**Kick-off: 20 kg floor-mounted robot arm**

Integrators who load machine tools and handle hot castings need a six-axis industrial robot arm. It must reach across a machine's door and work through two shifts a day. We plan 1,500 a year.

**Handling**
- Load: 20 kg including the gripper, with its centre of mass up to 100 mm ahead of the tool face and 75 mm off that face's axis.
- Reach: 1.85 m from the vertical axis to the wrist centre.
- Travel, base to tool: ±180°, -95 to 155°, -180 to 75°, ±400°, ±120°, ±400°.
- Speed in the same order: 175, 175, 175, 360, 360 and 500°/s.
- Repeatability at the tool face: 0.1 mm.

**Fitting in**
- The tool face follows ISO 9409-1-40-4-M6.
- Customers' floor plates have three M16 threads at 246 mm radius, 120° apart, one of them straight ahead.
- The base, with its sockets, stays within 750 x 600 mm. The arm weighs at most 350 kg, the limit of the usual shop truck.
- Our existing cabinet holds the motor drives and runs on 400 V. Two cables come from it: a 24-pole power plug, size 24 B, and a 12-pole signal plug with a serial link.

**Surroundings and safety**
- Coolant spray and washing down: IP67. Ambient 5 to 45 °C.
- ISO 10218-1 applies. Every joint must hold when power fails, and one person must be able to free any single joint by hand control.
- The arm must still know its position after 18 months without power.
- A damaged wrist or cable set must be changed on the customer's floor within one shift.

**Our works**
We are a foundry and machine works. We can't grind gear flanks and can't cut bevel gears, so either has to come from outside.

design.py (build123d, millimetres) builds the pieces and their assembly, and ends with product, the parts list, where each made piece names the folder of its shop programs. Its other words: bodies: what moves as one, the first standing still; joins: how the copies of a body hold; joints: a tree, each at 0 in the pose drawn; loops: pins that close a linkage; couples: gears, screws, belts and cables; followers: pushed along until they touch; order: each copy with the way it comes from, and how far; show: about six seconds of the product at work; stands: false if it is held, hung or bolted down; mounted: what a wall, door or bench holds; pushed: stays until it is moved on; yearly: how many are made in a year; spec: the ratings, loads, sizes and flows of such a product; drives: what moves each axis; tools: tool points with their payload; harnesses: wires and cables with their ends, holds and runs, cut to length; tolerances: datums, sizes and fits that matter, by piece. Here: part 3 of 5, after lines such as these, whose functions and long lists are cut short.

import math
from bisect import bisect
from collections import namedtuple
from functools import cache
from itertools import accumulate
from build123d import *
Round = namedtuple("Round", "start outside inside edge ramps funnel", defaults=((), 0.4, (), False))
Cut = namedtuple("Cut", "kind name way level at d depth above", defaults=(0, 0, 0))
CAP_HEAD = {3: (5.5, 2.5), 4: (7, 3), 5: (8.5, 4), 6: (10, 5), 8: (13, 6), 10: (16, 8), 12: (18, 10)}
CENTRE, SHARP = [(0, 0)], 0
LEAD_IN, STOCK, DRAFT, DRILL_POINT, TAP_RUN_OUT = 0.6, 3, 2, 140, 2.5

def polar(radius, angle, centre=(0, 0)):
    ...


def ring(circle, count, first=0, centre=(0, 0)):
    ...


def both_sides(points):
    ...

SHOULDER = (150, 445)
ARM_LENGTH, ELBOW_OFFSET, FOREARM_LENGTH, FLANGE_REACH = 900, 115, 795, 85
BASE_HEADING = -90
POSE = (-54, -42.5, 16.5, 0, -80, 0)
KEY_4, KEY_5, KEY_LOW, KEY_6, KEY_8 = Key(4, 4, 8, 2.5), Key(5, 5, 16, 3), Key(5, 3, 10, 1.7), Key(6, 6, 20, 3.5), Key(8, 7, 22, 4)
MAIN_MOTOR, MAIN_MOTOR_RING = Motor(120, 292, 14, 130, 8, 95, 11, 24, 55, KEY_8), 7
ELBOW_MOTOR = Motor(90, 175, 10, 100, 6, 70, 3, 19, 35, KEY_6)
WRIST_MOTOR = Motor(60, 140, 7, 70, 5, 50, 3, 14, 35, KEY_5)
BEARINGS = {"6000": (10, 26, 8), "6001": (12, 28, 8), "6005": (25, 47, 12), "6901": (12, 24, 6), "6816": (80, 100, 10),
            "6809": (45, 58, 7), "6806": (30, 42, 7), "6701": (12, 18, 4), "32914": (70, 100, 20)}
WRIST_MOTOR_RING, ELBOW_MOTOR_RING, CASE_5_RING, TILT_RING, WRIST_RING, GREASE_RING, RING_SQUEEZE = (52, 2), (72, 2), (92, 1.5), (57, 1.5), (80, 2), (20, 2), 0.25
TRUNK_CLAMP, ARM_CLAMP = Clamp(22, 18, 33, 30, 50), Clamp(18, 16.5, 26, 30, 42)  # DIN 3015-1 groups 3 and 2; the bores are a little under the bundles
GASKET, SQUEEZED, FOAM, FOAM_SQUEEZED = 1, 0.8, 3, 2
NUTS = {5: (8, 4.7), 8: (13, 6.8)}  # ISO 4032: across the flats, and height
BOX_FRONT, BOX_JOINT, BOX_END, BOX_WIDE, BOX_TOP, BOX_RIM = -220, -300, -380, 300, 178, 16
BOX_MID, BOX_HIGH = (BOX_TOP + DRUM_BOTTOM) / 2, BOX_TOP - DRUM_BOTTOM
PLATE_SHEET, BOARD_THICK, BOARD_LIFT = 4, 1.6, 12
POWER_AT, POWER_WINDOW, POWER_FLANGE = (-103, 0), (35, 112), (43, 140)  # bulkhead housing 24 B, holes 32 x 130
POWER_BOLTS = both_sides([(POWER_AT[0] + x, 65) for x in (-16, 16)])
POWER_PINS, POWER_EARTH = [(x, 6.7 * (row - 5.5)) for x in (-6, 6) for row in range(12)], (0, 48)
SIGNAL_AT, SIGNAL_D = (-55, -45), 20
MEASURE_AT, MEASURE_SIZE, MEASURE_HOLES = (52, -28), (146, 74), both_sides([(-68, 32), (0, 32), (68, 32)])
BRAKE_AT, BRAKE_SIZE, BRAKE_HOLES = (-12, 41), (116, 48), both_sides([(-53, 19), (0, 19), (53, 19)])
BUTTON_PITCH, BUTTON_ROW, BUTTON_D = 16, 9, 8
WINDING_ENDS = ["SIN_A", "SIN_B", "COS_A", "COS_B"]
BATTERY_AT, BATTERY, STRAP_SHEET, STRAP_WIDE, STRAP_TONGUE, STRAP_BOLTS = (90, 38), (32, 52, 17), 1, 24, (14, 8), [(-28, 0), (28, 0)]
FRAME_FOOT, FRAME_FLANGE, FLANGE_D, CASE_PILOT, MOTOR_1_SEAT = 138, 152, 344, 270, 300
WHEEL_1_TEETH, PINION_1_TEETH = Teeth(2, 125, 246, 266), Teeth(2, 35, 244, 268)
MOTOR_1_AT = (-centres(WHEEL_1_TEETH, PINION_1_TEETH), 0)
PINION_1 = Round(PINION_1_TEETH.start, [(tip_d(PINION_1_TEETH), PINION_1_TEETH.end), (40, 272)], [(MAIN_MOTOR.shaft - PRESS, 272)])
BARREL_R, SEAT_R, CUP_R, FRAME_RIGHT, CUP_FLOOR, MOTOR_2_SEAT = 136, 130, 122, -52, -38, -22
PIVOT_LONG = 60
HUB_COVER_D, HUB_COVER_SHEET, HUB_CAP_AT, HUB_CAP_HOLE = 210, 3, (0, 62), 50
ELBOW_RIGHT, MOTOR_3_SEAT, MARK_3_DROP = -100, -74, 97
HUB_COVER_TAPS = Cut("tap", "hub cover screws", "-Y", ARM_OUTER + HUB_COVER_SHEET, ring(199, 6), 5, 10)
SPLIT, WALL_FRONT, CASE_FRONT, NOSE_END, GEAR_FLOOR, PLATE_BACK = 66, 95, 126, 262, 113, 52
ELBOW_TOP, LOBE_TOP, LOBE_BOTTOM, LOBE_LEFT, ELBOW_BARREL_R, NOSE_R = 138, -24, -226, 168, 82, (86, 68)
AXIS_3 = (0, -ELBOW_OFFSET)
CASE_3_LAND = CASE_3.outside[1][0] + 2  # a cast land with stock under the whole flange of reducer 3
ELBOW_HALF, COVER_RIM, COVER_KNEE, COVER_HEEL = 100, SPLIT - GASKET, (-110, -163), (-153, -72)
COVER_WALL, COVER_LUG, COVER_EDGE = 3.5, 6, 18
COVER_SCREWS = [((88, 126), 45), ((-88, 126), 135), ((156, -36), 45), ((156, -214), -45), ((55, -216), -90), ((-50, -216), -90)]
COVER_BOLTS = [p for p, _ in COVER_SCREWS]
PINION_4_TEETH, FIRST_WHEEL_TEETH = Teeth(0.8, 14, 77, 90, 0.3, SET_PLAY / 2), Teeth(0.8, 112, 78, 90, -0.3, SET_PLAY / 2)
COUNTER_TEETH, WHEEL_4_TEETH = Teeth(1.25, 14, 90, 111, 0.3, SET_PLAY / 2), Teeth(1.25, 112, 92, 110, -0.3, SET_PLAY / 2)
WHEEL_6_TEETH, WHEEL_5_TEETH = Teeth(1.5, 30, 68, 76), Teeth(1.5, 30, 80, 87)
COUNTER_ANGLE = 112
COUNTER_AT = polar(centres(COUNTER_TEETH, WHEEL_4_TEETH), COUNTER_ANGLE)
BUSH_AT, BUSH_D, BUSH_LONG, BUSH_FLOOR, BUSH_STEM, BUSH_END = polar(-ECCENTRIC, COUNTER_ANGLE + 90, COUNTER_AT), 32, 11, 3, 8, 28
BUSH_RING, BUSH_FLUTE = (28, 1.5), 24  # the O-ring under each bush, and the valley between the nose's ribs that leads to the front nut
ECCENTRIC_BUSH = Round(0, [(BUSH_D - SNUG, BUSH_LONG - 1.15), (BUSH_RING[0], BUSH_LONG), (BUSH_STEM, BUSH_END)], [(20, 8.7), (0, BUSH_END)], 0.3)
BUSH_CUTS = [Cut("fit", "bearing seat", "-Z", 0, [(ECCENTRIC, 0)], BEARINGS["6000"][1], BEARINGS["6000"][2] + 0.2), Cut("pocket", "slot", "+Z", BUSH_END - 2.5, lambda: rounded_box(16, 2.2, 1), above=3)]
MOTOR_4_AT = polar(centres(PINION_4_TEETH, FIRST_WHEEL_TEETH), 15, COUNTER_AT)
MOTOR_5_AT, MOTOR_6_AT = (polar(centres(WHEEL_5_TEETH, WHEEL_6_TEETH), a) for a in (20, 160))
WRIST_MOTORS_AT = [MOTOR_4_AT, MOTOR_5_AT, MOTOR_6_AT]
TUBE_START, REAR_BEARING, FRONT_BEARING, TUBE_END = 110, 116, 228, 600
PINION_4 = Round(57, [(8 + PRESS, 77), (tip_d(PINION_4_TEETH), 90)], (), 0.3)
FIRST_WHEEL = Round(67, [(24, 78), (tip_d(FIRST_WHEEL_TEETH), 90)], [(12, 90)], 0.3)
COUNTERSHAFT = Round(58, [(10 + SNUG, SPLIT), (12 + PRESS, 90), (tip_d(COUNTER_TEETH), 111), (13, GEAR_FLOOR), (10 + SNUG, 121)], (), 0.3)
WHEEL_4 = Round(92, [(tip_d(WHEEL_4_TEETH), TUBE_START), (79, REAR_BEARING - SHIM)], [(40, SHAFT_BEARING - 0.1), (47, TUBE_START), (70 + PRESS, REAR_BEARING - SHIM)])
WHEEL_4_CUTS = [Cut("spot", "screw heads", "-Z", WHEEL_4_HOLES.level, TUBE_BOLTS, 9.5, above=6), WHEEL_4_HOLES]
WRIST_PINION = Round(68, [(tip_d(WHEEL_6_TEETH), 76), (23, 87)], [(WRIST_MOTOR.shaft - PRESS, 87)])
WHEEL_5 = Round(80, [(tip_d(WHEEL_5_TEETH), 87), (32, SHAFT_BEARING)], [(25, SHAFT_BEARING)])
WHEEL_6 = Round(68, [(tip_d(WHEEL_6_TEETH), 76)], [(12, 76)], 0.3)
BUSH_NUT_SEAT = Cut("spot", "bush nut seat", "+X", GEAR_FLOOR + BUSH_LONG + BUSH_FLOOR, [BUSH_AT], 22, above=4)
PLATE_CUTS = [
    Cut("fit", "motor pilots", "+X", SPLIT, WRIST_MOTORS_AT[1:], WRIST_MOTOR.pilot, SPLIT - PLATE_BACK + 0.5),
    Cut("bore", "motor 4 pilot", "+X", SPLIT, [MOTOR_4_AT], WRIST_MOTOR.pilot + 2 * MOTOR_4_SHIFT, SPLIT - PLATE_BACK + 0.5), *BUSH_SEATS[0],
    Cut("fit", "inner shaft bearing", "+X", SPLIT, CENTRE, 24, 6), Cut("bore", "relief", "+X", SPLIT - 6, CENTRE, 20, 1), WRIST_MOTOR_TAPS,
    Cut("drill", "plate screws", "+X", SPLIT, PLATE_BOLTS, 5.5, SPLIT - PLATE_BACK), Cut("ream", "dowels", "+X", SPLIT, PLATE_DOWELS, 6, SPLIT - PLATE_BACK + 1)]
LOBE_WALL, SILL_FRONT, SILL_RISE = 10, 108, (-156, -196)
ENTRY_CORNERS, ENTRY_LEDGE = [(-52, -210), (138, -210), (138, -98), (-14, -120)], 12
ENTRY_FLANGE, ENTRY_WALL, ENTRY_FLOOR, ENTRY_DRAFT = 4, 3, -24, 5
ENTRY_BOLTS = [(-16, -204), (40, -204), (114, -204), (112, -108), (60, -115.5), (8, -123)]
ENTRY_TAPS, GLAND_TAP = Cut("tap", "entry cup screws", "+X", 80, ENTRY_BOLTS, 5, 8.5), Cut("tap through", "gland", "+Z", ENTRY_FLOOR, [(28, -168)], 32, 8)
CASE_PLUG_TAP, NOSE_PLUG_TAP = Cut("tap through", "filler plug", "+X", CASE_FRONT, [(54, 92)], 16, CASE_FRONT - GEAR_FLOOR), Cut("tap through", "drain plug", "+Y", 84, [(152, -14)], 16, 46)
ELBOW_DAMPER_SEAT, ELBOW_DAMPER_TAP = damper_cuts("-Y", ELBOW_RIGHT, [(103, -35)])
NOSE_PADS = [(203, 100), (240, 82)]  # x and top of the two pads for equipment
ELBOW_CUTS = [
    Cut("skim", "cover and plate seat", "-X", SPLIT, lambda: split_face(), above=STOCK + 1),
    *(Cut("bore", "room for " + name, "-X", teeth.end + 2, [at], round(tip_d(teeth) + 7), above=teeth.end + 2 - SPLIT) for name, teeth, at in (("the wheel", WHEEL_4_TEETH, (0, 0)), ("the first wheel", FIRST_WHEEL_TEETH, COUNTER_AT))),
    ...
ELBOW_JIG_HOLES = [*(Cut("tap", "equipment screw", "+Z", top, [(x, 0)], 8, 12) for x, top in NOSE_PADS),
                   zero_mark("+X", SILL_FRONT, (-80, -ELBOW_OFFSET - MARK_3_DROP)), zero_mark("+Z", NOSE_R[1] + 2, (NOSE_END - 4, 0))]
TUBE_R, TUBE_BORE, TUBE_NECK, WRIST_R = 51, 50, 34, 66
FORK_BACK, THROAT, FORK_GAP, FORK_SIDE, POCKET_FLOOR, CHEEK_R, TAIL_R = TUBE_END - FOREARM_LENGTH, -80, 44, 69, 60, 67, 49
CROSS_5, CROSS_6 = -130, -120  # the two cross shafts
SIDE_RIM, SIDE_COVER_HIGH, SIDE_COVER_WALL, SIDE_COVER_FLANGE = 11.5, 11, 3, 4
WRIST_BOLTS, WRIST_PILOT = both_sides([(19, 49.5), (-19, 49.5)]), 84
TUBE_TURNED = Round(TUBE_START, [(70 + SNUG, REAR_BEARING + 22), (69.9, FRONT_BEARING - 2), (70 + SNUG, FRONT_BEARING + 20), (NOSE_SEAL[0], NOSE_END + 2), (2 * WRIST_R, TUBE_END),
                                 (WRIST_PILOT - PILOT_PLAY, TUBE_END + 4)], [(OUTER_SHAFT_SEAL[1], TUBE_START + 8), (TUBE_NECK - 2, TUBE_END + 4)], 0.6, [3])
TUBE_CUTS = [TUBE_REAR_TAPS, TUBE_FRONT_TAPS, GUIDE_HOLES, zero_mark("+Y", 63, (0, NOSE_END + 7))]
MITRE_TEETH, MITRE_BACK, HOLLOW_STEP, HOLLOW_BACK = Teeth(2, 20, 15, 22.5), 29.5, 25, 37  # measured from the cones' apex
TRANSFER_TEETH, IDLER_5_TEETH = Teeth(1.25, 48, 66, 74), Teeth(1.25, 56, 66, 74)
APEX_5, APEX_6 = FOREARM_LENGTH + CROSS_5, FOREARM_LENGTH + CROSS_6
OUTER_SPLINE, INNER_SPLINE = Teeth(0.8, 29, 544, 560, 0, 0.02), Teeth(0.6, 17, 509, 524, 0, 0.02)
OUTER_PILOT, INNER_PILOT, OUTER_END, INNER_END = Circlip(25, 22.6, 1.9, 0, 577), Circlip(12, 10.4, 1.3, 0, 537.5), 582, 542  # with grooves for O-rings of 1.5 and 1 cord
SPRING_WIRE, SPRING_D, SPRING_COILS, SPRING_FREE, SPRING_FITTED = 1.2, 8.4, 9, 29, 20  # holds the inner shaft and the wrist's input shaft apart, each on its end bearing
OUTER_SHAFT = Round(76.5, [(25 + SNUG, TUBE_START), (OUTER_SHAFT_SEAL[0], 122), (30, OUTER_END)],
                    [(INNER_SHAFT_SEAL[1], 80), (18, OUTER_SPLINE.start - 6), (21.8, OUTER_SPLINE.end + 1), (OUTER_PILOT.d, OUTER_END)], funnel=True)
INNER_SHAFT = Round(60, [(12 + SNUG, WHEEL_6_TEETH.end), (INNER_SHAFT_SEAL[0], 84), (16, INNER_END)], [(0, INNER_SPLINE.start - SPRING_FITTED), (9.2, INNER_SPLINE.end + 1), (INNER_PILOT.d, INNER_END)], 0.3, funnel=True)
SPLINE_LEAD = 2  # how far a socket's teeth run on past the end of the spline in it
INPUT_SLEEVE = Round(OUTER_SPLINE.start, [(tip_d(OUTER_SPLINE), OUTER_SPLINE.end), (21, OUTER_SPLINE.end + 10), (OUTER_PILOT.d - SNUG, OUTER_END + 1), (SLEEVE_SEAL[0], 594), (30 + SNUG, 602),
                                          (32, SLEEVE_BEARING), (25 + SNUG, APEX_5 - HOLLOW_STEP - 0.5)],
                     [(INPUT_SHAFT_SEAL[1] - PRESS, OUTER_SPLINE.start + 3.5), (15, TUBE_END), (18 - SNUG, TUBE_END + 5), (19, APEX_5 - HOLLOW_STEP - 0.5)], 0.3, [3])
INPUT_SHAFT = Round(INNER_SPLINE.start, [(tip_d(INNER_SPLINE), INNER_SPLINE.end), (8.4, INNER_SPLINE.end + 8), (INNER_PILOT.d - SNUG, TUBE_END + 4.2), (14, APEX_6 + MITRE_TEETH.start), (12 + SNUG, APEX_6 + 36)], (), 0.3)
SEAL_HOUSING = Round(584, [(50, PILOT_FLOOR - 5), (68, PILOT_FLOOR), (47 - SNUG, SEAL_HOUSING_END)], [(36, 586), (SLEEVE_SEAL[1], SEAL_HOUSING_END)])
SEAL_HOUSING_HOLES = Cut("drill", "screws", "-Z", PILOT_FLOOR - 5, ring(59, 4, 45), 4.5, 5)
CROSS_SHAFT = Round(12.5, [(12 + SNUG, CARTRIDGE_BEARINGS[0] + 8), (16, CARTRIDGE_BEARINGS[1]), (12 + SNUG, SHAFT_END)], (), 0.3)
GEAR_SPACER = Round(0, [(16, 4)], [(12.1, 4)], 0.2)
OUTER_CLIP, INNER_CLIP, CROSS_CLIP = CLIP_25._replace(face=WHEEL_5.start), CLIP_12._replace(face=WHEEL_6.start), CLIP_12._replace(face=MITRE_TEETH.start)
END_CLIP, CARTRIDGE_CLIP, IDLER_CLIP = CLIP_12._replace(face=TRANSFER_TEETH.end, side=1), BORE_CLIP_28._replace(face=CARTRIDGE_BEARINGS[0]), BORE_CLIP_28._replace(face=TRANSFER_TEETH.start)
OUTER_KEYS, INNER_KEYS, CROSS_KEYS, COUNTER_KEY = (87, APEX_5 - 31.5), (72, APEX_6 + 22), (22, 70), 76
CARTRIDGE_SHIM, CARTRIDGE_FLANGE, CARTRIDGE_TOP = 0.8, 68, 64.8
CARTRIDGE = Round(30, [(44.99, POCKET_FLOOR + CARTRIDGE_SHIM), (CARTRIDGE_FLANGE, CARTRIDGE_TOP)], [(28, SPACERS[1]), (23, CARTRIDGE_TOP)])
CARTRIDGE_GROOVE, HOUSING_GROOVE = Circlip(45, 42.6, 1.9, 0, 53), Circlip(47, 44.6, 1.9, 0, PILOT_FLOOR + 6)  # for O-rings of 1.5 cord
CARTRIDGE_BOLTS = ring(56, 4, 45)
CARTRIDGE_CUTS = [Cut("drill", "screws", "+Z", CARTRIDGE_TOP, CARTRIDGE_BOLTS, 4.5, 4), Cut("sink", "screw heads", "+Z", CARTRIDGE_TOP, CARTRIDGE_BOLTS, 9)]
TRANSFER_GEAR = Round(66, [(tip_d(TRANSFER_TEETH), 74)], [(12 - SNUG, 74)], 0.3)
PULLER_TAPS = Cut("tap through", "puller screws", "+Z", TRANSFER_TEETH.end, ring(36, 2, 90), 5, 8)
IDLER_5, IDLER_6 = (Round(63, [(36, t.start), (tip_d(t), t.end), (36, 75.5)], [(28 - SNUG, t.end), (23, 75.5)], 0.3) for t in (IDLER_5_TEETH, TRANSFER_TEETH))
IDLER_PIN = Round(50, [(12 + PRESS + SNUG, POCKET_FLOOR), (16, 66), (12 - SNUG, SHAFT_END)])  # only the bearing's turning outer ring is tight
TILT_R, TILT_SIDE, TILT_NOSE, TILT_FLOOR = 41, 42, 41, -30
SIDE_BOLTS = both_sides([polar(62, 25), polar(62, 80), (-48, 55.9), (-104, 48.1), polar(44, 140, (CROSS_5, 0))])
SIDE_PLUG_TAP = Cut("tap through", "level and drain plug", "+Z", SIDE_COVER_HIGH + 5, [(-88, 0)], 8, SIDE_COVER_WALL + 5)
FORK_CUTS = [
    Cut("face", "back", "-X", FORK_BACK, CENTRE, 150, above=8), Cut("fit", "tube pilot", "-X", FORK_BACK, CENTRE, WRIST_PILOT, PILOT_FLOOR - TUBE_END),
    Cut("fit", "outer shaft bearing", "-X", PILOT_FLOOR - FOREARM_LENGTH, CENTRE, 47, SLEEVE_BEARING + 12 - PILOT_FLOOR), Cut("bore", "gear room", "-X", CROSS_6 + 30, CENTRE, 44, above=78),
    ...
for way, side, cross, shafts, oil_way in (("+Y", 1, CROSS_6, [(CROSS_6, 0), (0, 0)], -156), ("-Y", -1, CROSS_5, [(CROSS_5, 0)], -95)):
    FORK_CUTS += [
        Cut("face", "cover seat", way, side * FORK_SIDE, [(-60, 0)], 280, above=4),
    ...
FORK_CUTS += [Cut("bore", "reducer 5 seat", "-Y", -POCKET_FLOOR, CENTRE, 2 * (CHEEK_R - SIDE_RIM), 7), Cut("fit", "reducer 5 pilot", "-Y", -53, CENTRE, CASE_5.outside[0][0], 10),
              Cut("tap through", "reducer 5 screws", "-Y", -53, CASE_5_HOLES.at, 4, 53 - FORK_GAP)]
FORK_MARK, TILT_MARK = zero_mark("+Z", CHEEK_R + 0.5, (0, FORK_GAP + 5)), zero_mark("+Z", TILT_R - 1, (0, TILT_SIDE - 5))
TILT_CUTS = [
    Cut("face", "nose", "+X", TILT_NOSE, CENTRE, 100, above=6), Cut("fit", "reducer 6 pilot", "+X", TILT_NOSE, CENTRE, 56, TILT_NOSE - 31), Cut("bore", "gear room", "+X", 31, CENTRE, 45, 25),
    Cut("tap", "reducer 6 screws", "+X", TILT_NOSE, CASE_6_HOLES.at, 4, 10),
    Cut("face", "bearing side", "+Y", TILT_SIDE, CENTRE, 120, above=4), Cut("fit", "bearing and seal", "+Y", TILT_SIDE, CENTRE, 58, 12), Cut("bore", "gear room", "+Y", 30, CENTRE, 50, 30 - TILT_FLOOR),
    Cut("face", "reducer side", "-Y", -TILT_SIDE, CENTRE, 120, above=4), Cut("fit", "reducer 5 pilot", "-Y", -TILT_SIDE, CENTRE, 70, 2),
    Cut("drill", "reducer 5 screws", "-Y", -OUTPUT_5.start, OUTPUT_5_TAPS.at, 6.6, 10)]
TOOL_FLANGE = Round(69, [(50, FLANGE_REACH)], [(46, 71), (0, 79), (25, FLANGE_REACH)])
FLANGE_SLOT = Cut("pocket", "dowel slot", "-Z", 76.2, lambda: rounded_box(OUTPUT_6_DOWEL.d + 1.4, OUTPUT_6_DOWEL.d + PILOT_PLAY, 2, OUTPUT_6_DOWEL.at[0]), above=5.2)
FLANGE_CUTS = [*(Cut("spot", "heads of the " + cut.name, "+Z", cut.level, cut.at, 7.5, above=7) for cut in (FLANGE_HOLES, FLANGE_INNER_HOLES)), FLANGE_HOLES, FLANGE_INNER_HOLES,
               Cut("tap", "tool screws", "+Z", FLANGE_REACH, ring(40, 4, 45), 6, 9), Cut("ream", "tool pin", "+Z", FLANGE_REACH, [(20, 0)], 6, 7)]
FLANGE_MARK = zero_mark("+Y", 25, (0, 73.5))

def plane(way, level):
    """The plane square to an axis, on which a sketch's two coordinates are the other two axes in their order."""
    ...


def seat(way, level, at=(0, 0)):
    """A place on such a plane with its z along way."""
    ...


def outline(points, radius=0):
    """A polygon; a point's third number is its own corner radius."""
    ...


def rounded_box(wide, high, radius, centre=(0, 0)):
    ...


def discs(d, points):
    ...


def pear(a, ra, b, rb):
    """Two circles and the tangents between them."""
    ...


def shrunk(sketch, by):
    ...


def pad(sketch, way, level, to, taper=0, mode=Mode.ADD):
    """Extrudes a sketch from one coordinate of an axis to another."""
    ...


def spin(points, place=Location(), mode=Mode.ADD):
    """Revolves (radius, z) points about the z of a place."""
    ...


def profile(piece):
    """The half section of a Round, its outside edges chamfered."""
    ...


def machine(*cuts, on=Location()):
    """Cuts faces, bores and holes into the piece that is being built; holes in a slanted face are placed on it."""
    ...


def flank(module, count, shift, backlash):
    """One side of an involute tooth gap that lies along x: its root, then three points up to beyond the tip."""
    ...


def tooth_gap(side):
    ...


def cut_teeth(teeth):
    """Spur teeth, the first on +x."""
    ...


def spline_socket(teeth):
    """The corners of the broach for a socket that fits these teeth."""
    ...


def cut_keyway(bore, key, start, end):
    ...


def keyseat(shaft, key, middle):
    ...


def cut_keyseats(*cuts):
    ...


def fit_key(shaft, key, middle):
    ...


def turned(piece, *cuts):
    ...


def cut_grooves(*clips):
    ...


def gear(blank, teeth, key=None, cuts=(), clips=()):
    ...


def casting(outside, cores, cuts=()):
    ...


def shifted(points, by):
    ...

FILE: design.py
def make_hub_cover():
    with BuildPart() as part:
        with BuildSketch():
            Circle(HUB_COVER_D / 2)
            add(discs(HUB_CAP_HOLE, [HUB_CAP_AT]), mode=Mode.SUBTRACT)
            add(discs(5.5, HUB_COVER_TAPS.at), mode=Mode.SUBTRACT)
        extrude(amount=HUB_COVER_SHEET)
    return part.part


# ================================================================ elbow housing
def elbow_section(inset=0, edge=COVER_EDGE):
    """The box over the wrist motors and the lobe over motor 3."""
    half, top, left, ledge, bottom = ELBOW_HALF - inset, ELBOW_TOP - inset, LOBE_LEFT - inset, LOBE_TOP - inset, LOBE_BOTTOM + inset
    return outline([(-half, bottom), (left, bottom), (left, ledge), (half, ledge + 8, edge and edge + inset), (half, top), (-half, top)], edge and edge - inset)


def gear_room():
    with BuildSketch() as sketch:
        with BuildLine():
            low = ThreePointArc(polar(72, 184), (0, -72), (72, 0))
            Polyline(low @ 1, (74, 108), (-83, 128), low @ 0)
        make_face()
        fillet(sketch.vertices().sort_by(Axis.Y)[-1], 47)
        fillet(sketch.vertices().sort_by_distance((74, 108, 0))[0], 20)
    return sketch.sketch


def elbow_barrel(grow=0):
    """The plate that carries reducer 3: round at the back, and flush with the rear cover below."""
    r, drop = ELBOW_BARREL_R + grow, 10 * grow
    with BuildSketch() as sketch:
        with BuildLine():
            back = ThreePointArc(*(polar(r, angle, AXIS_3) for angle in (93.5, 150, 196)))
            Polyline(back @ 1, back @ 1 + (back % 1) * (41 + drop), (SPLIT + 4, LOBE_BOTTOM + 0.5 - drop), back @ 0 - (back % 0) * (SPLIT + 7), back @ 0)
        make_face()
        add(discs(CASE_3_LAND, [AXIS_3]))
    return sketch.sketch


def split_face():
    """All of the housing's back but the foot of the reducer's plate."""
    return outline([(-74, -265), (205, -265), (205, 215), (-150, 215), (-150, -27.5), (-74, -27.5, 0)], 32)


@cache
def elbow_housing_outside():
    back = SPLIT - STOCK
    with BuildPart() as part:
        pad(elbow_section(), "X", back, SILL_FRONT + 1, DRAFT)
        pad(outline([(WALL_FRONT, 150), (WALL_FRONT, SILL_RISE[0], 30), (SILL_FRONT, SILL_RISE[1], 30), (SILL_FRONT, -240), (120, -240), (120, 150)]), "Y", -200, 200, mode=Mode.SUBTRACT)
        fillet([edge for edge in part.edges() if edge.center().X > WALL_FRONT - 1 and edge.length < LOBE_LEFT + ELBOW_HALF - COVER_EDGE], 6)
        case = pad(outline([(-99, -92, 92), (99, -92, 92), (99, ELBOW_TOP - 1), (-99, ELBOW_TOP - 1)], 22), "X", back, CASE_FRONT, 2.5, Mode.PRIVATE)
        add(case.fillet(8, case.edges().group_by(Axis.X)[-1]))
        spin([(0, GEAR_FLOOR), (NOSE_R[0], GEAR_FLOOR), (NOSE_R[0] - 9, 232, 40), (NOSE_R[1], NOSE_END + STOCK), (0, NOSE_END + STOCK)], seat("+X", 0))
        for angle, wide, high in ((90, 36, 128), (38, 14, 94), (142, 14, 94)):
            rib = [plane("X", x) * pear(polar(50, angle), w / 2, polar(h - w / 2, angle), w / 2) for x, w, h in ((CASE_FRONT - 4, wide + 8, high), (250, wide - 2, 71))]
            loft(rib, ruled=True)
        for x, top in NOSE_PADS:
            pad(rounded_box(26, 40, 5, (0, top - 20)), "X", x - 36, x + 11, 1.5)
        pad(rounded_box(34, 34, 8, (73, NOSE_PLUG_TAP.at[0][1])), "X", GEAR_FLOOR, 170, DRAFT)
        pad(rounded_box(40, 54, 6, (-85, ELBOW_DAMPER_TAP.at[0][1])), "X", back, CASE_FRONT + 2, DRAFT)
        pad(discs(BUSH_D + 16, [BUSH_AT]), "X", CASE_FRONT - 1, BUSH_NUT_SEAT.level + STOCK, 15)
        pad(pear(BUSH_AT, BUSH_FLUTE / 2, polar(20, COUNTER_ANGLE + 10, BUSH_AT), BUSH_FLUTE / 2 + 6), "X", BUSH_NUT_SEAT.level + STOCK, NOSE_END + 10, -1.2, Mode.SUBTRACT)
        plate = pad(elbow_barrel(), "Y", -112, -70, mode=Mode.PRIVATE)
        wedge = pad(outline([(-90, -102), (back, -105.5), (WALL_FRONT, -103), (WALL_FRONT, -74.5), (back, -74.5), (-90, -81)]), "Z", -230, 0, mode=Mode.PRIVATE)
        add(plate & wedge)
    return part.part


@cache
def elbow_housing_cores():
    with BuildPart() as part:
        spin([(0, 80), (44, 80), (44, 139), (72, 143, 8), (66, 220, 8), (44, 224), (44, NOSE_END + STOCK), (42, 295), (0, 295)], seat("+X", 0))
        pad(discs(BUSH_FLUTE + 22, [BUSH_AT]), "X", CASE_FRONT, FRONT_BEARING, mode=Mode.SUBTRACT)
        pad(entry_outline(STOCK), "X", ENTRY_TAPS.level + STOCK, SILL_FRONT + 12, 1.2)
        lobe = outline([(152, -86), (154, -66), (140, -46), (92, -46), (50, -98)], 8)
        for room, floor in ((gear_room(), GEAR_FLOOR), (lobe, WALL_FRONT - LOBE_WALL), (entry_outline(ENTRY_LEDGE - 1), ENTRY_TAPS.level + STOCK)):
            for end in (floor, SPLIT - 40):
                pad(room, "X", SPLIT - STOCK, end, 1.5)
    return list(part.solids())


def make_elbow_housing():
    return casting(elbow_housing_outside(), elbow_housing_cores(), ELBOW_CUTS + ELBOW_JIG_HOLES)


@cache
def cover_body(inset):
    """The rear cover's outside or, inset by its wall, its inside; a flute leads to each screw."""
    toe = (2 * COVER_RIM - COVER_KNEE[0], 2 * LOBE_BOTTOM + 1 - COVER_KNEE[1])
    side = outline([(COVER_HEEL[0], 200), COVER_HEEL, COVER_KNEE, toe, (toe[0], 200)])
    with BuildPart() as part:
        pad(elbow_section(inset, 0), "X", COVER_RIM, -170, DRAFT)
        pad(shrunk(side, inset) if inset else side, "Y", -200, 200, mode=Mode.INTERSECT)
        fillet(part.edges().filter_by_position(Axis.X, -200, COVER_RIM - 1), COVER_EDGE - inset)
        for point, way in COVER_SCREWS:
            flute = outline([(-10.5 - inset, -8 - 0.7 * inset), (50, -28 - inset), (50, 28 + inset), (-10.5 - inset, 8 + 0.7 * inset)])
            groove = pad(Pos(point) * Rot(0, 0, way) * flute, "X", -160, COVER_RIM if inset else COVER_RIM - COVER_LUG, 1.2, Mode.PRIVATE)
            add(groove.fillet(5.5 + inset, groove.edges().sort_by(SortBy.LENGTH)[-4:]), mode=Mode.SUBTRACT)
    return part.part


def cover_notch():
    with BuildPart() as part:
        pad(elbow_barrel(2), "Y", -112, -70)
        pad(outline([(-95, -120), (80, -120), (80, -70.8), (-95, -80.2)]), "Z", -260, 0, mode=Mode.INTERSECT)
    return part.part


def make_rear_cover():
    with BuildPart() as part:
        add(cover_body(0))
        add(cover_body(COVER_WALL), mode=Mode.SUBTRACT)
        add(cover_notch(), mode=Mode.SUBTRACT)
        pad(discs(7, COVER_BOLTS), "X", COVER_RIM - COVER_LUG, COVER_RIM, DRAFT, Mode.SUBTRACT)
    return part.part


def make_cover_gasket():
    with BuildPart() as part:
        with BuildSketch():
            add(elbow_section())
            add(elbow_section(COVER_WALL), mode=Mode.SUBTRACT)
            add(discs(19, COVER_BOLTS))
            add(discs(7, COVER_BOLTS), mode=Mode.SUBTRACT)
            add(rounded_box(54, 206, 1, (ELBOW_RIGHT, AXIS_3[1] - 16)), mode=Mode.SUBTRACT)
        extrude(amount=GASKET)
    return part.part


def entry_outline(inset=0):
    sketch = outline(ENTRY_CORNERS, 24)
    return shrunk(sketch, inset) if inset else sketch


def entry_cup_room():
    with BuildPart() as part:
        pad(entry_outline(ENTRY_LEDGE + 1 + ENTRY_WALL), "Z", ENTRY_FLANGE, ENTRY_FLOOR, ENTRY_DRAFT)
        fillet(part.edges().group_by(Axis.Z)[0], 2)
        pad(discs(GLAND_TAP.d - 3, GLAND_TAP.at), "Z", ENTRY_FLOOR, ENTRY_FLOOR + ENTRY_WALL - GLAND_TAP.depth, ENTRY_DRAFT)
    return part.part


def entry_cup_casting():
    with BuildPart() as part:
        pad(entry_outline(0.5), "Z", ENTRY_FLANGE, 0, ENTRY_DRAFT)
        pad(entry_outline(ENTRY_LEDGE + 1), "Z", 0, ENTRY_FLOOR - ENTRY_WALL, ENTRY_DRAFT)
        fillet(part.edges().group_by(Axis.Z)[0], 2)
        pad(discs(GLAND_TAP.d + 8, GLAND_TAP.at), "Z", ENTRY_FLOOR - ENTRY_WALL, ENTRY_FLOOR - GLAND_TAP.depth, ENTRY_DRAFT)
        add(entry_cup_room(), mode=Mode.SUBTRACT)
        pad(discs(6, ENTRY_BOLTS), "Z", 0, ENTRY_FLANGE, 3, Mode.SUBTRACT)
    return part.part


def make_entry_cup():
    return casting(entry_cup_casting(), [], [GLAND_TAP])


def make_entry_gasket():
    with BuildPart() as part:
        with BuildSketch():
            add(entry_outline(0.5))
            add(entry_outline(ENTRY_LEDGE), mode=Mode.SUBTRACT)
            add(discs(5.5, ENTRY_BOLTS), mode=Mode.SUBTRACT)
        extrude(amount=GASKET)
    return part.part


def motor_plate_outline():
    return outline([(-32, -89), (44, -89), (89, -37), (89, 88), (68, 126), (10, 131.5), (-58, 131.5), (-93, 101), (-93, 40), (-89, -5), (-73, -25), (-73, -57)], 12)


def make_motor_plate():
    with BuildPart() as part:
        pad(motor_plate_outline(), "X", PLATE_BACK, SPLIT)
        machine(*PLATE_CUTS)
    return part.part


def make_eccentric_bush():
    return turned(ECCENTRIC_BUSH, *BUSH_CUTS)


def make_axis_4_pinion():
    return gear(PINION_4, PINION_4_TEETH)


def make_axis_4_first_wheel():
    return gear(FIRST_WHEEL, FIRST_WHEEL_TEETH, KEY_4)


COUNTER_SEATS = [keyseat(12, KEY_4, COUNTER_KEY)]
OUTER_SEATS = [keyseat(25, KEY_LOW, z) for z in OUTER_KEYS]
INNER_SEATS, CROSS_SEATS = ([keyseat(12, KEY_4, z) for z in keys] for keys in (INNER_KEYS, CROSS_KEYS))


def make_countershaft():
    with BuildPart() as part:
        spin(profile(COUNTERSHAFT))
        cut_keyseats(*COUNTER_SEATS)
        cut_teeth(COUNTER_TEETH)
    return part.part


def make_axis_4_wheel():
    return gear(WHEEL_4, WHEEL_4_TEETH, cuts=WHEEL_4_CUTS)


def make_wrist_motor_pinion():
    return gear(WRIST_PINION, WHEEL_6_TEETH, KEY_5)


def make_axis_5_wheel():
    return gear(WHEEL_5, WHEEL_5_TEETH, KEY_LOW)


def make_axis_6_wheel():
    return gear(WHEEL_6, WHEEL_6_TEETH, KEY_4)


# ================================================================ forearm
@cache
def forearm_tube_outside():
    with BuildPart() as part:
        spin([(0, TUBE_START - 5), (38, TUBE_START - STOCK), (38, 240), (43, 245), (43, NOSE_END - 3), (63, NOSE_END - 1), (63, 274, 6), (TUBE_R, 295, 60),
              (TUBE_R - 5, 550, 40), (WRIST_R - 2, 578), (WRIST_R + 2, 582), (WRIST_R + 2, TUBE_END + 2), (46, TUBE_END + 4), (45, TUBE_END + 6), (0, TUBE_END + 8)])
    return part.part


@cache
def forearm_tube_cores():
    with BuildPart() as part:
        spin([(0, TUBE_START - 48), (TUBE_NECK / 2, TUBE_START - 45), (TUBE_NECK / 2, TUBE_START + 12, 4), (TUBE_BORE / 2, TUBE_START + 24, 4), (TUBE_BORE / 2, 262, 20), (TUBE_R - 6, 290, 20),
              (TUBE_R - 11, 546), (WRIST_PILOT / 2 - 4, 580), (WRIST_PILOT / 2 - 4, TUBE_END + 50), (0, TUBE_END + 54)])
    return [part.part]


def make_forearm_tube():
    with BuildPart() as part:
        add(forearm_tube_outside())
        add(forearm_tube_cores()[0], mode=Mode.SUBTRACT)
        spin(profile(TUBE_TURNED), mode=Mode.INTERSECT)
        machine(*TUBE_CUTS)
    return part.part


def keyed_shaft(blank, keyseats, clips=(), spline=None, socket=None):
    with BuildPart() as part:
        spin(profile(blank))
        cut_grooves(*clips)
        cut_keyseats(*keyseats)
        if spline:
            cut_teeth(spline)
        if socket:
            pad(outline(spline_socket(socket)), "Z", socket.start - SPLINE_LEAD, blank.outside[-1][1], mode=Mode.SUBTRACT)
    return part.part


def make_outer_drive_shaft():
    return keyed_shaft(OUTER_SHAFT, OUTER_SEATS[:1], [OUTER_CLIP], socket=OUTER_SPLINE)


def make_inner_drive_shaft():
    return keyed_shaft(INNER_SHAFT, INNER_SEATS[:1], [INNER_CLIP], socket=INNER_SPLINE)


def make_coupling_spring():
    return turned(Round(0, [(SPRING_D, SPRING_FITTED)], [(SPRING_D - 2 * SPRING_WIRE, SPRING_FITTED)], SHARP))

# ================================================================ wrist
def cheek(grow=0):
    return pear((0, 0), CHEEK_R + grow, (CROSS_5, 0), TAIL_R + grow)


@cache
def wrist_fork_outside():
    with BuildPart() as part:
        for side in (1, -1):
            pad(cheek(2), "Y", 0, side * (FORK_SIDE + STOCK), 1.5)
        spin([(0, FORK_BACK - 5), (WRIST_R, FORK_BACK - 2), (WRIST_R, FORK_BACK + 20, 60), (WRIST_R - 3, FORK_BACK + 50, 60), (WRIST_R - 3, -72, 20), (52, -40), (0, -40)], seat("+X", 0))
    return part.part


@cache
def wrist_fork_cores():
    with BuildPart() as part:
        for side in (1, -1):
            pad(outline([(THROAT + 1, -95), (95, -95), (95, 95), (THROAT + 1, 95)], 10), "Y", 0, side * FORK_GAP, 1.5)
        fillet(part.edges().group_by(Axis.Y)[0] + part.edges().group_by(Axis.Y)[-1], 5)
        spin([(0, FORK_BACK - 42), (19, FORK_BACK - 40), (19, CROSS_6 + 26, 4), (0, CROSS_6 + 26)], seat("+X", 0))
        for x, side in ((CROSS_6, 1), (CROSS_5, -1)):
            pad(discs(37, [(x, 0)]), "Y", 0, side * 100, 1.2)
    return list(part.solids())


def make_wrist_fork():
    return casting(wrist_fork_outside(), wrist_fork_cores(), [*FORK_CUTS, FORK_MARK])


def make_input_sleeve():
    return keyed_shaft(INPUT_SLEEVE, OUTER_SEATS[1:], [OUTER_PILOT], OUTER_SPLINE)


def make_input_shaft():
    return keyed_shaft(INPUT_SHAFT, INNER_SEATS[1:], [INNER_PILOT], INNER_SPLINE)


def make_seal_housing():
    with BuildPart() as part:
        spin(profile(SEAL_HOUSING))
        cut_grooves(HOUSING_GROOVE)
        machine(SEAL_HOUSING_HOLES)
    return part.part


def wrist_cover_room():
    with BuildPart() as part:
        pad(cheek(-SIDE_RIM), "Z", 0, SIDE_COVER_HIGH - SIDE_COVER_WALL, 25)
        fillet(part.edges().group_by(Axis.Z)[-1], 2)
    return part.part


def wrist_cover_casting():
    with BuildPart() as part:
        pad(cheek(), "Z", 0, SIDE_COVER_FLANGE, 5)
        pad(cheek(-SIDE_RIM + 2), "Z", SIDE_COVER_FLANGE, SIDE_COVER_HIGH, 30)
        fillet(part.edges().group_by(Axis.Z)[-1], 4)
        pad(discs(62, CENTRE), "Z", SIDE_COVER_HIGH, SIDE_COVER_HIGH + 1, 45)
        pad(discs(21, SIDE_PLUG_TAP.at), "Z", SIDE_COVER_HIGH, SIDE_PLUG_TAP.level, 30)
        add(wrist_cover_room(), mode=Mode.SUBTRACT)
        pad(discs(4.9, SIDE_BOLTS), "Z", SIDE_COVER_FLANGE, 0, 3, Mode.SUBTRACT)
    return part.part


def make_wrist_cover():
    return casting(wrist_cover_casting(), [], [SIDE_PLUG_TAP])


def make_wrist_gasket():
    with BuildPart() as part:
        with BuildSketch():
            add(cheek())
            add(cheek(-SIDE_RIM), mode=Mode.SUBTRACT)
            add(discs(4.5, SIDE_BOLTS), mode=Mode.SUBTRACT)
        extrude(amount=GASKET)
    return part.part


@cache
def tilt_housing_outside():
    with BuildPart() as part:
        for side in (1, -1):
            pad(discs(2 * TILT_R, CENTRE), "Y", 0, side * (TILT_SIDE + 2), 1.5)
        spin([(0, 0), (38, 0), (38, TILT_NOSE + 2), (0, TILT_NOSE + 4)], seat("+X", 0))
    return part.part


@cache
def tilt_housing_cores():
    with BuildPart() as part:
        spin([(0, 0), (19, 0), (19, 85), (0, 87)], seat("+X", 0))
        pad(discs(45, CENTRE), "Y", TILT_FLOOR + STOCK, 70, 1.2)
    return [part.part]


def make_tilt_housing():
    return casting(tilt_housing_outside(), tilt_housing_cores(), [*TILT_CUTS, TILT_MARK])


def mitre_profile(hub):
    """The blank of a mitre gear whose apex is the origin."""
    (d, back), t = hub.outside[0], MITRE_TEETH
    pitch, addendum = t.module * t.count / 2, t.module * math.sqrt(0.5)
    tip = (pitch + addendum, pitch - addendum)
    bore = profile(hub._replace(edge=SHARP))[2:]
    return [(t.start * tip[0] / tip[1], t.start), tip, (2 * pitch - t.end, t.end), (d / 2, t.end), (d / 2, back), *bore]


@cache
def mitre_heel():
    """One tooth gap, on +x: that of the equivalent spur gear on the back cone."""
    t = MITRE_TEETH
    back_cone = Plane((0, 0, t.module * t.count), x_dir=(1, 0, -1), z_dir=(1, 0, 1))
    return (back_cone * tooth_gap(flank(t.module, t.count * math.sqrt(2), 0, 2 * t.thinned))).face()


@cache
def mitre_gap():
    with BuildPart() as part:
        loft([scale(mitre_heel(), f, about=(0, 0, 0), mode=Mode.PRIVATE).face() for f in (0.6, 1.05)], ruled=True)
    return part.part


def mitre(hub, key, keyed_from):
    bore, back = hub.inside[-1]
    with BuildPart() as part:
        spin(mitre_profile(hub))
        cut_keyway(bore, key, keyed_from, back)
        with PolarLocations(0, MITRE_TEETH.count, 180 / MITRE_TEETH.count):
            add(mitre_gap(), mode=Mode.SUBTRACT)
    return part.part


def make_cross_shaft():
    return keyed_shaft(CROSS_SHAFT, CROSS_SEATS, [CROSS_CLIP, END_CLIP])


def make_gear_spacer():
    return turned(GEAR_SPACER)


def make_bearing_cartridge():
    with BuildPart() as part:
        spin(profile(CARTRIDGE))
        cut_grooves(CARTRIDGE_GROOVE, CARTRIDGE_CLIP)
        machine(*CARTRIDGE_CUTS)
    return part.part


def make_cartridge_shim():
    with BuildPart() as part:
        with BuildSketch():
            Circle(CARTRIDGE_FLANGE / 2)
            Circle(CARTRIDGE_GROOVE.d / 2 + 0.5, mode=Mode.SUBTRACT)
            add(discs(5, CARTRIDGE_BOLTS), mode=Mode.SUBTRACT)
        extrude(amount=CARTRIDGE_SHIM)
    return part.part


def make_transfer_gear():
    return gear(TRANSFER_GEAR, TRANSFER_TEETH, KEY_4, [PULLER_TAPS])


def make_axis_5_idler():
    return gear(IDLER_5, IDLER_5_TEETH, clips=[IDLER_CLIP])


def make_axis_6_idler():
    return gear(IDLER_6, TRANSFER_TEETH, clips=[IDLER_CLIP])


def make_idler_pin():
    return keyed_shaft(IDLER_PIN, [], [END_CLIP])


def make_tool_flange():
    return turned(TOOL_FLANGE, *FLANGE_CUTS, FLANGE_SLOT, FLANGE_MARK)


# ================================================================ boards
def resolver_nets(axis):
    """Four twisted pairs and their screen."""
    return ["EXC_A", "EXC_B", *(f"{end}{axis}" for end in WINDING_ENDS), f"PTC{axis - 1}", f"PTC{axis}", "SCREEN"]


def bare_board(size, holes):
    with BuildPart() as part:
        with BuildSketch():
            Rectangle(*size)
            add(discs(3.2, holes), mode=Mode.SUBTRACT)
        extrude(amount=BOARD_THICK)
    return part.part


def make_measurement_board():
    return bare_board(MEASURE_SIZE, MEASURE_HOLES)


def make_brake_board():
    return bare_board(BRAKE_SIZE, BRAKE_HOLES)


# ================================================================ bought parts
MOTOR_BOX = (98, 76, 56)  # how far the main motor's terminal box reaches, its width and height
MAIN_SOCKETS = [(80, -20, MOTOR_BOX[2] + 6 - MAIN_MOTOR.length), (80, 20, MOTOR_BOX[2] + 6 - MAIN_MOTOR.length)]
SMALL_SOCKETS = [(-12, 0), (12, 0)]
END_COVER_SCREWS = both_sides([(-48, 28), (48, 28)])


def cut_ring_groove(size, face):
    bore, cord = size
    spin(profile(Round((RING_SQUEEZE - 1) * cord, [(bore + 2.6 * cord, 0)], [(bore, 0)], SHARP)), face, Mode.SUBTRACT)


@cache
def o_ring(bore, cord):
    return Torus((bore + cord) / 2, cord / 2)


def in_groove(size):
    """From a grooved face to the middle of its O-ring."""
    return Pos(0, 0, -RING_SQUEEZE * size[1])


def grooved(piece, size, face, *cuts):
    """A reducer's part with the groove of an O-ring in the face on which it is mounted."""
    with BuildPart() as part:
        spin(profile(piece))
        cut_ring_groove(size, face)
        machine(*cuts)
    return part.part


def motor_case(motor):
    """Housing, stator, brake and resolver stator; the flange face is z = 0 and the shaft points to +z."""
    s, back, main = motor.square, -motor.length, motor is MAIN_MOTOR
    head = CAP_HEAD[motor.screw][0] / 2 + 1

    def section(size):
        with BuildSketch() as sketch:
            Rectangle(size, size)
            with PolarLocations(motor.circle / 2 + (s / 4 - head) * math.sqrt(2), 4, 45, rotate=False):
                RectangleRounded(s / 2, s / 2, head, mode=Mode.SUBTRACT)
        return sketch.sketch

    with BuildPart() as part:
        pad(rounded_box(s, s, s / 10), "Z", -motor.flange, 0)
        pad(section(s - 4), "Z", 0.78 * back, -motor.flange)
        pad(section(s), "Z", back + 6 * main, 0.78 * back)
        if main:
            pad(section(s - 5), "Z", back, back + 6)
            pad(rounded_box(MOTOR_BOX[0], MOTOR_BOX[1], 8, (MOTOR_BOX[0] / 2, 0)), "Z", back, back + MOTOR_BOX[2])
            pad(discs(20, [p[:2] for p in MAIN_SOCKETS]), "Z", back + MOTOR_BOX[2], MAIN_SOCKETS[0][2])
            pad(discs(9, END_COVER_SCREWS), "Z", back, back - 2.5, 20)
            machine(Cut("drill", "screw sockets", "-Z", back - 2.5, END_COVER_SCREWS, 3.5, 2))
        else:
            pad(discs(18, SMALL_SOCKETS), "Z", back - 4, back)
            cut_ring_groove(ELBOW_MOTOR_RING if motor is ELBOW_MOTOR else WRIST_MOTOR_RING, Location())
        spin(profile(Round(0, [(motor.pilot, MAIN_MOTOR_RING - 2), (motor.pilot - 4.6, MAIN_MOTOR_RING + 2), (motor.pilot, motor.spigot)] if main else [(motor.pilot, motor.spigot)], (), SHARP)))
        spin(rotor_profile(motor, 0.3), mode=Mode.SUBTRACT)
        machine(Cut("drill", "screws", "+Z", 0, ring(motor.circle, 4, 45), motor.screw * 1.1, motor.flange))
    return part.part


def rotor_profile(motor, gap=0, reach=None):
    """Resolver rotor, brake disc, magnet drum and shaft."""
    r, drum, z = motor.shaft / 2 + gap / 6, 0.27 * motor.square + gap, -motor.length
    points = [(0, 0.93 * z - gap)]
    for wide, start, end in ((0.14 * motor.square + gap, 0.93, 0.86), (drum, 0.76, 0.73), (drum, 0.62, 0.16)):
        points += [(r, start * z - gap)][:start < 0.9] + [(wide, start * z - gap), (wide, end * z + gap), (r, end * z + gap)]
    return points + [(r, reach or motor.reach), (0, reach or motor.reach)]


def motor_rotor(motor):
    with BuildPart() as part:
        spin(rotor_profile(motor))
        fit_key(motor.shaft, motor.key, motor.reach - motor.key.length / 2 - 1.5)
        if motor is MAIN_MOTOR:
            pad(discs(motor.shaft + 6, CENTRE), "Z", motor.spigot + 0.5, MOTOR_1_SEAT - PINION_1.outside[-1][1])
            machine(SHAFT_TAP)
    return part.part


SHAFT_TAP = Cut("tap", "pinion screw", "+Z", MAIN_MOTOR.reach, CENTRE, 8, 19)


def plug_in_rotor():
    """Motor 4's shaft is bored for a plug-in pinion."""
    with BuildPart() as part:
        spin(rotor_profile(WRIST_MOTOR, reach=PINION_4_TEETH.start - PLATE_BACK))
        machine(Cut("drill", "pinion", "+Z", PINION_4_TEETH.start - PLATE_BACK, CENTRE, 8, 22))
    return part.part


def keyed_input(piece, middle, clip):
    with BuildPart() as part:
        spin(profile(piece))
        cut_grooves(clip)
        fit_key(12, KEY_4, middle)
    return part.part


@cache
def parallel_key(shaft, key):
    with BuildPart() as part:
        fit_key(shaft, key, 0)
    return part.part


@cache
def circlip(clip):
    seated, gap = clip.groove / 2, 0.8 if clip.d > clip.groove else 6
    free = seated + math.copysign(clip.wide, clip.d - clip.groove)
    eyes = both_sides([(math.sqrt(free ** 2 - (gap / 2 + 1.8) ** 2), gap / 2 + 1.8)])
    with BuildPart() as part:
        with BuildSketch():
            Circle(max(seated, free))
            Circle(min(seated, free), mode=Mode.SUBTRACT)
            add(discs(3.4, eyes))
            add(discs(1.7, eyes), mode=Mode.SUBTRACT)
            Rectangle(clip.d, gap, align=(Align.MIN, Align.CENTER), mode=Mode.SUBTRACT)
        extrude(amount=-clip.thick)
    return part.part


def in_seat(clip):
    """From a shaft's or a bore's own origin to its circlip."""
    return Pos(0, 0, clip.face + clip.thick * (clip.side > 0))


@cache
def screw(d, length, head="cap"):
    wide, key = CAP_HEAD[d]
    shank = [(0, -length), (d / 2 - 0.4, -length), (d / 2, 0.4 - length)]
    top = {"cap": [(d / 2, 0), (wide / 2, 0), (wide / 2, 0.9 * d), (0.45 * wide, d), (0, d)],
           "button": [(d / 2, 0), (0.95 * d, 0), (0.95 * d, 0.08 * d), (0.8 * d, 0.3 * d), (0.42 * d, 0.55 * d), (0, 0.55 * d)],
           "sunk": [(d / 2, -0.62 * d), (1.12 * d, 0), (0, 0)]}[head]
    with BuildPart() as part:
        spin(shank + top)
        with BuildSketch(Plane.XY.offset(top[-1][1])):
            RegularPolygon((key if head == "cap" else 0.6 * d) / 2, 6, major_radius=False)
        extrude(amount=-(0.55 if head == "cap" else 0.35) * d, mode=Mode.SUBTRACT)
    return part.part


def shoulder_screw():
    with BuildPart() as part:
        spin(profile(Round(-16, [(10, 0), (11.97, PIVOT_LONG), (18, PIVOT_LONG + 9)], (), 0.2)))
        with BuildSketch(Plane.XY.offset(PIVOT_LONG + 9)):
            RegularPolygon(3, 6, major_radius=False)
        extrude(amount=-5, mode=Mode.SUBTRACT)
    return part.part


@cache
def nut(d):
    flats, high = NUTS[d]
    with BuildPart() as part:
        with BuildSketch():
            RegularPolygon(flats / 2, 6, major_radius=False)
            Circle(d / 2, mode=Mode.SUBTRACT)
        extrude(amount=high)
    return part.part


def notch_strip():
    """Foam tape on the edge of the rear cover's notch, as it lies squeezed against the reducer's plate."""
    with BuildPart() as part:
        add(cover_body(0))
        add(cover_body(COVER_WALL), mode=Mode.SUBTRACT)
        add(cover_notch(), mode=Mode.INTERSECT)
        add(Pos(SQUEEZED - GASKET, 0, 0) * casting(elbow_housing_outside(), [], ELBOW_CUTS[:1]), mode=Mode.SUBTRACT)
    return part.part


@cache
def annulus(bore, outside, wide):
    return turned(Round(0, [(outside, wide)], [(bore, wide)], 0.2 * (wide > 1)))


def inner_ring(name):
    bore, outside, wide = BEARINGS[name]
    return annulus(bore, round(bore + 0.32 * (outside - bore), 1), wide)


def outer_ring(name):
    bore, outside, wide = BEARINGS[name]
    return annulus(round(bore + 0.32 * (outside - bore), 1) + 0.1, outside, wide)


@cache
def lip_seal(shaft, outside, wide):
    r, rim, wall = shaft / 2, outside / 2, min(1.5, 0.3 * wide)
    with BuildPart() as part:
        spin([(r, 0.5), (r + wall, 0.5), (r + wall + 0.5, wide - wall), (rim - wall, wide - wall), (rim - wall, 0), (rim, 0), (rim, wide), (r + wall - 0.5, wide), (r, 1.5)])
    return part.part


@cache
def oil_plug():
    with BuildPart() as part:
        spin(profile(Round(-12, [(16, 0), (21, 3)])))
        with BuildSketch(Plane.XY.offset(3)):
            RegularPolygon(4, 6, major_radius=False)
        extrude(amount=-7.5, mode=Mode.SUBTRACT)
    return part.part


@cache
def port_plug():
    with BuildPart() as part:
        spin(profile(Round(-8, [(8, 0)], (), 0.6)))
        with BuildSketch():
            RegularPolygon(2, 6, major_radius=False)
        extrude(amount=-3, mode=Mode.SUBTRACT)
    return part.part


def hub_cap():
    """A blind grommet; the cover's sheet lies in its groove."""
    return turned(Round(-2, [(HUB_CAP_HOLE + 1.5, 0), (HUB_CAP_HOLE, HUB_COVER_SHEET), (HUB_CAP_HOLE + 8, HUB_COVER_SHEET + 2.5)], [(HUB_CAP_HOLE - 5, HUB_COVER_SHEET), (0, HUB_COVER_SHEET + 2.5)], 0.7))


@cache
def clamp_half(clamp):
    """Half of a block clamp; the bundle runs along y."""
    with BuildPart() as part:
        pad(rounded_box(clamp.length, clamp.width, 3), "Z", 0, clamp.half)
        pad(discs(clamp.bore, CENTRE), "Y", -clamp.width, clamp.width, mode=Mode.SUBTRACT)
        machine(Cut("drill", "screws", "+Z", clamp.half, ring(clamp.pitch, 2), 6.6, clamp.half))
    return part.part


def gland():
    with BuildPart() as part:
        with BuildSketch():
            RegularPolygon(18, 6, major_radius=False)
        extrude(amount=5)
        spin([(0, -9), (16, -9), (16, 8), (18, 8), (18, 26, 5), (0, 26)])
        machine(Cut("drill", "bundle", "+Z", 26, CENTRE, ARM_CLAMP.bore, 35))
    return part.part


def vent():
    with BuildPart() as part:
        with BuildSketch():
            RegularPolygon(9.5, 6, major_radius=False)
        extrude(amount=4)
        spin([(0, -6), (8, -6), (8, 8, 2), (0, 8)])
    return part.part


def power_socket():
    with BuildPart() as part:
        pad(rounded_box(*POWER_FLANGE, 4), "Z", -4, 0)
        pad(rounded_box(POWER_WINDOW[0] - 1, POWER_WINDOW[1] - 1, 3), "Z", -14, 16)
        pad(rounded_box(POWER_WINDOW[0] - 6, POWER_WINDOW[1] - 6, 2), "Z", -14, -5, mode=Mode.SUBTRACT)
        pad(discs(2.5, POWER_PINS), "Z", -11, -5)
        pad(rounded_box(12, 2, 0.5, POWER_EARTH), "Z", -14, -5)  # the earth contact makes first and breaks last
        machine(Cut("drill", "screws", "+Z", 0, shifted(POWER_BOLTS, (-POWER_AT[0], 0)), 4.5, 4))
    return part.part


def signal_socket():
    with BuildPart() as part:
        pad(rounded_box(30, 30, 3), "Z", -3, 0)
        spin(profile(Round(-14, [(SIGNAL_D, 14)], [(16, -4), (0, 14)])))
        machine(Cut("drill", "screws", "+Z", 0, ring(32, 4, 45), 3.4, 3))
    return part.part


def push_button():
    with BuildPart() as part:
        pad(rounded_box(12, 12, 1), "Z", -7, 0)
        spin([(0, -BOARD_LIFT), (BUTTON_D / 2, -BOARD_LIFT, 1), (BUTTON_D / 2, -7), (0, -7)])
    return part.part


def battery():
    with BuildPart() as part:
        pad(rounded_box(BATTERY[0], BATTERY[2], 3, (0, BATTERY[2] / 2)), "Y", -BATTERY[1] / 2, BATTERY[1] / 2)
    return part.part


# ================================================================ where things stand
BASE = Rot(0, 0, BASE_HEADING)
FRAME = BASE * Rot(0, 0, POSE[0])
ARM = FRAME * Pos(SHOULDER[0], 0, SHOULDER[1]) * Rot(0, POSE[1], 0)
ELBOW = ARM * Pos(0, 0, ARM_LENGTH) * Rot(0, POSE[2], 0) * Pos(0, 0, ELBOW_OFFSET)
WRIST = ELBOW * Rot(POSE[3], 0, 0) * Pos(FOREARM_LENGTH, 0, 0)
TILT = WRIST * Rot(0, POSE[4], 0)
PANEL = BASE * seat("+X", BOX_END - 2 * SQUEEZED - PLATE_SHEET, (0, BOX_MID))
REAR_COVER = ELBOW * Pos(GASKET - SQUEEZED, 0, 0)
ON_2, ON_3, ON_4 = FRAME * seat("-Y", 0, SHOULDER), ELBOW * seat("-Y", 0, AXIS_3), ELBOW * seat("+X", 0)
TUBE, ON_5, ON_6 = ON_4 * Rot(0, 0, POSE[3]), WRIST * seat("-Y", 0), TILT * seat("+X", 0)
TOOL = ON_6 * Rot(0, 0, POSE[5])
FLIP = Rot(180, 0, 0)


def up(z):
    return Pos(0, 0, z)


def point(place, x=0, y=0, z=0):
    return [round(v, 4) for v in (place * Pos(x, y, z)).position]


def direction(place, x=0, y=0, z=0):
    return [round(v, 7) for v in ((place * Pos(x, y, z)).position - place.position).normalized()]


def rolling(a, b, contact):
    """+1 if two gears that touch at a point turn the same way about their own z, else -1."""
    ta, tb = (Plane(g).z_dir.cross(contact - g.position) for g in (a, b))
    return 1 if ta.dot(tb) > 0 else -1


def meshed(a, teeth_a, b, teeth_b, bevel=False):
    """Turns the place b about its z until its teeth lie in the gaps of the gear at a."""
    contact = a.position + Plane(a).z_dir + Plane(b).z_dir if bevel else (a.position + b.position) / 2
    in_a, in_b = (math.degrees(math.atan2(p.Y, p.X)) for p in (Plane(g).to_local_coords(contact) for g in (a, b)))
    return b * Rot(0, 0, (in_b - (rolling(a, b, contact) * in_a * teeth_a.count + 180) / teeth_b.count) % (360 / teeth_b.count))


MOTOR_1, MOTOR_2, MOTOR_3 = FRAME * seat("-Z", MOTOR_1_SEAT, MOTOR_1_AT), ON_2 * up(-MOTOR_2_SEAT) * Rot(0, 0, 180), ON_3 * up(-MOTOR_3_SEAT)
MOTOR_4, MOTOR_5, MOTOR_6 = (ON_4 * Pos(*p, PLATE_BACK) for p in WRIST_MOTORS_AT)
GEAR_1 = meshed(FRAME, WHEEL_1_TEETH, FRAME * Pos(*MOTOR_1_AT), PINION_1_TEETH)
COUNTER = meshed(TUBE, WHEEL_4_TEETH, ON_4 * Pos(*COUNTER_AT), COUNTER_TEETH)
GEAR_4 = meshed(COUNTER, FIRST_WHEEL_TEETH, ON_4 * Pos(*MOTOR_4_AT), PINION_4_TEETH)
GEAR_5, GEAR_6 = (meshed(TUBE, WHEEL_5_TEETH, ON_4 * Pos(*p), WHEEL_6_TEETH) for p in (MOTOR_5_AT, MOTOR_6_AT))
DRIVE_MITRE_5, DRIVE_MITRE_6 = TUBE * up(APEX_5) * FLIP, TUBE * up(APEX_6)
CARTRIDGES = [WRIST * seat("-Y", 0, (CROSS_5, 0)), WRIST * seat("+Y", 0, (CROSS_6, 0)), WRIST * seat("+Y", 0)]
IDLER_PINS = [WRIST * seat("-Y", 0, (CROSS_5 / 2, 0)), WRIST * seat("+Y", 0, (CROSS_6 / 2, 0))]
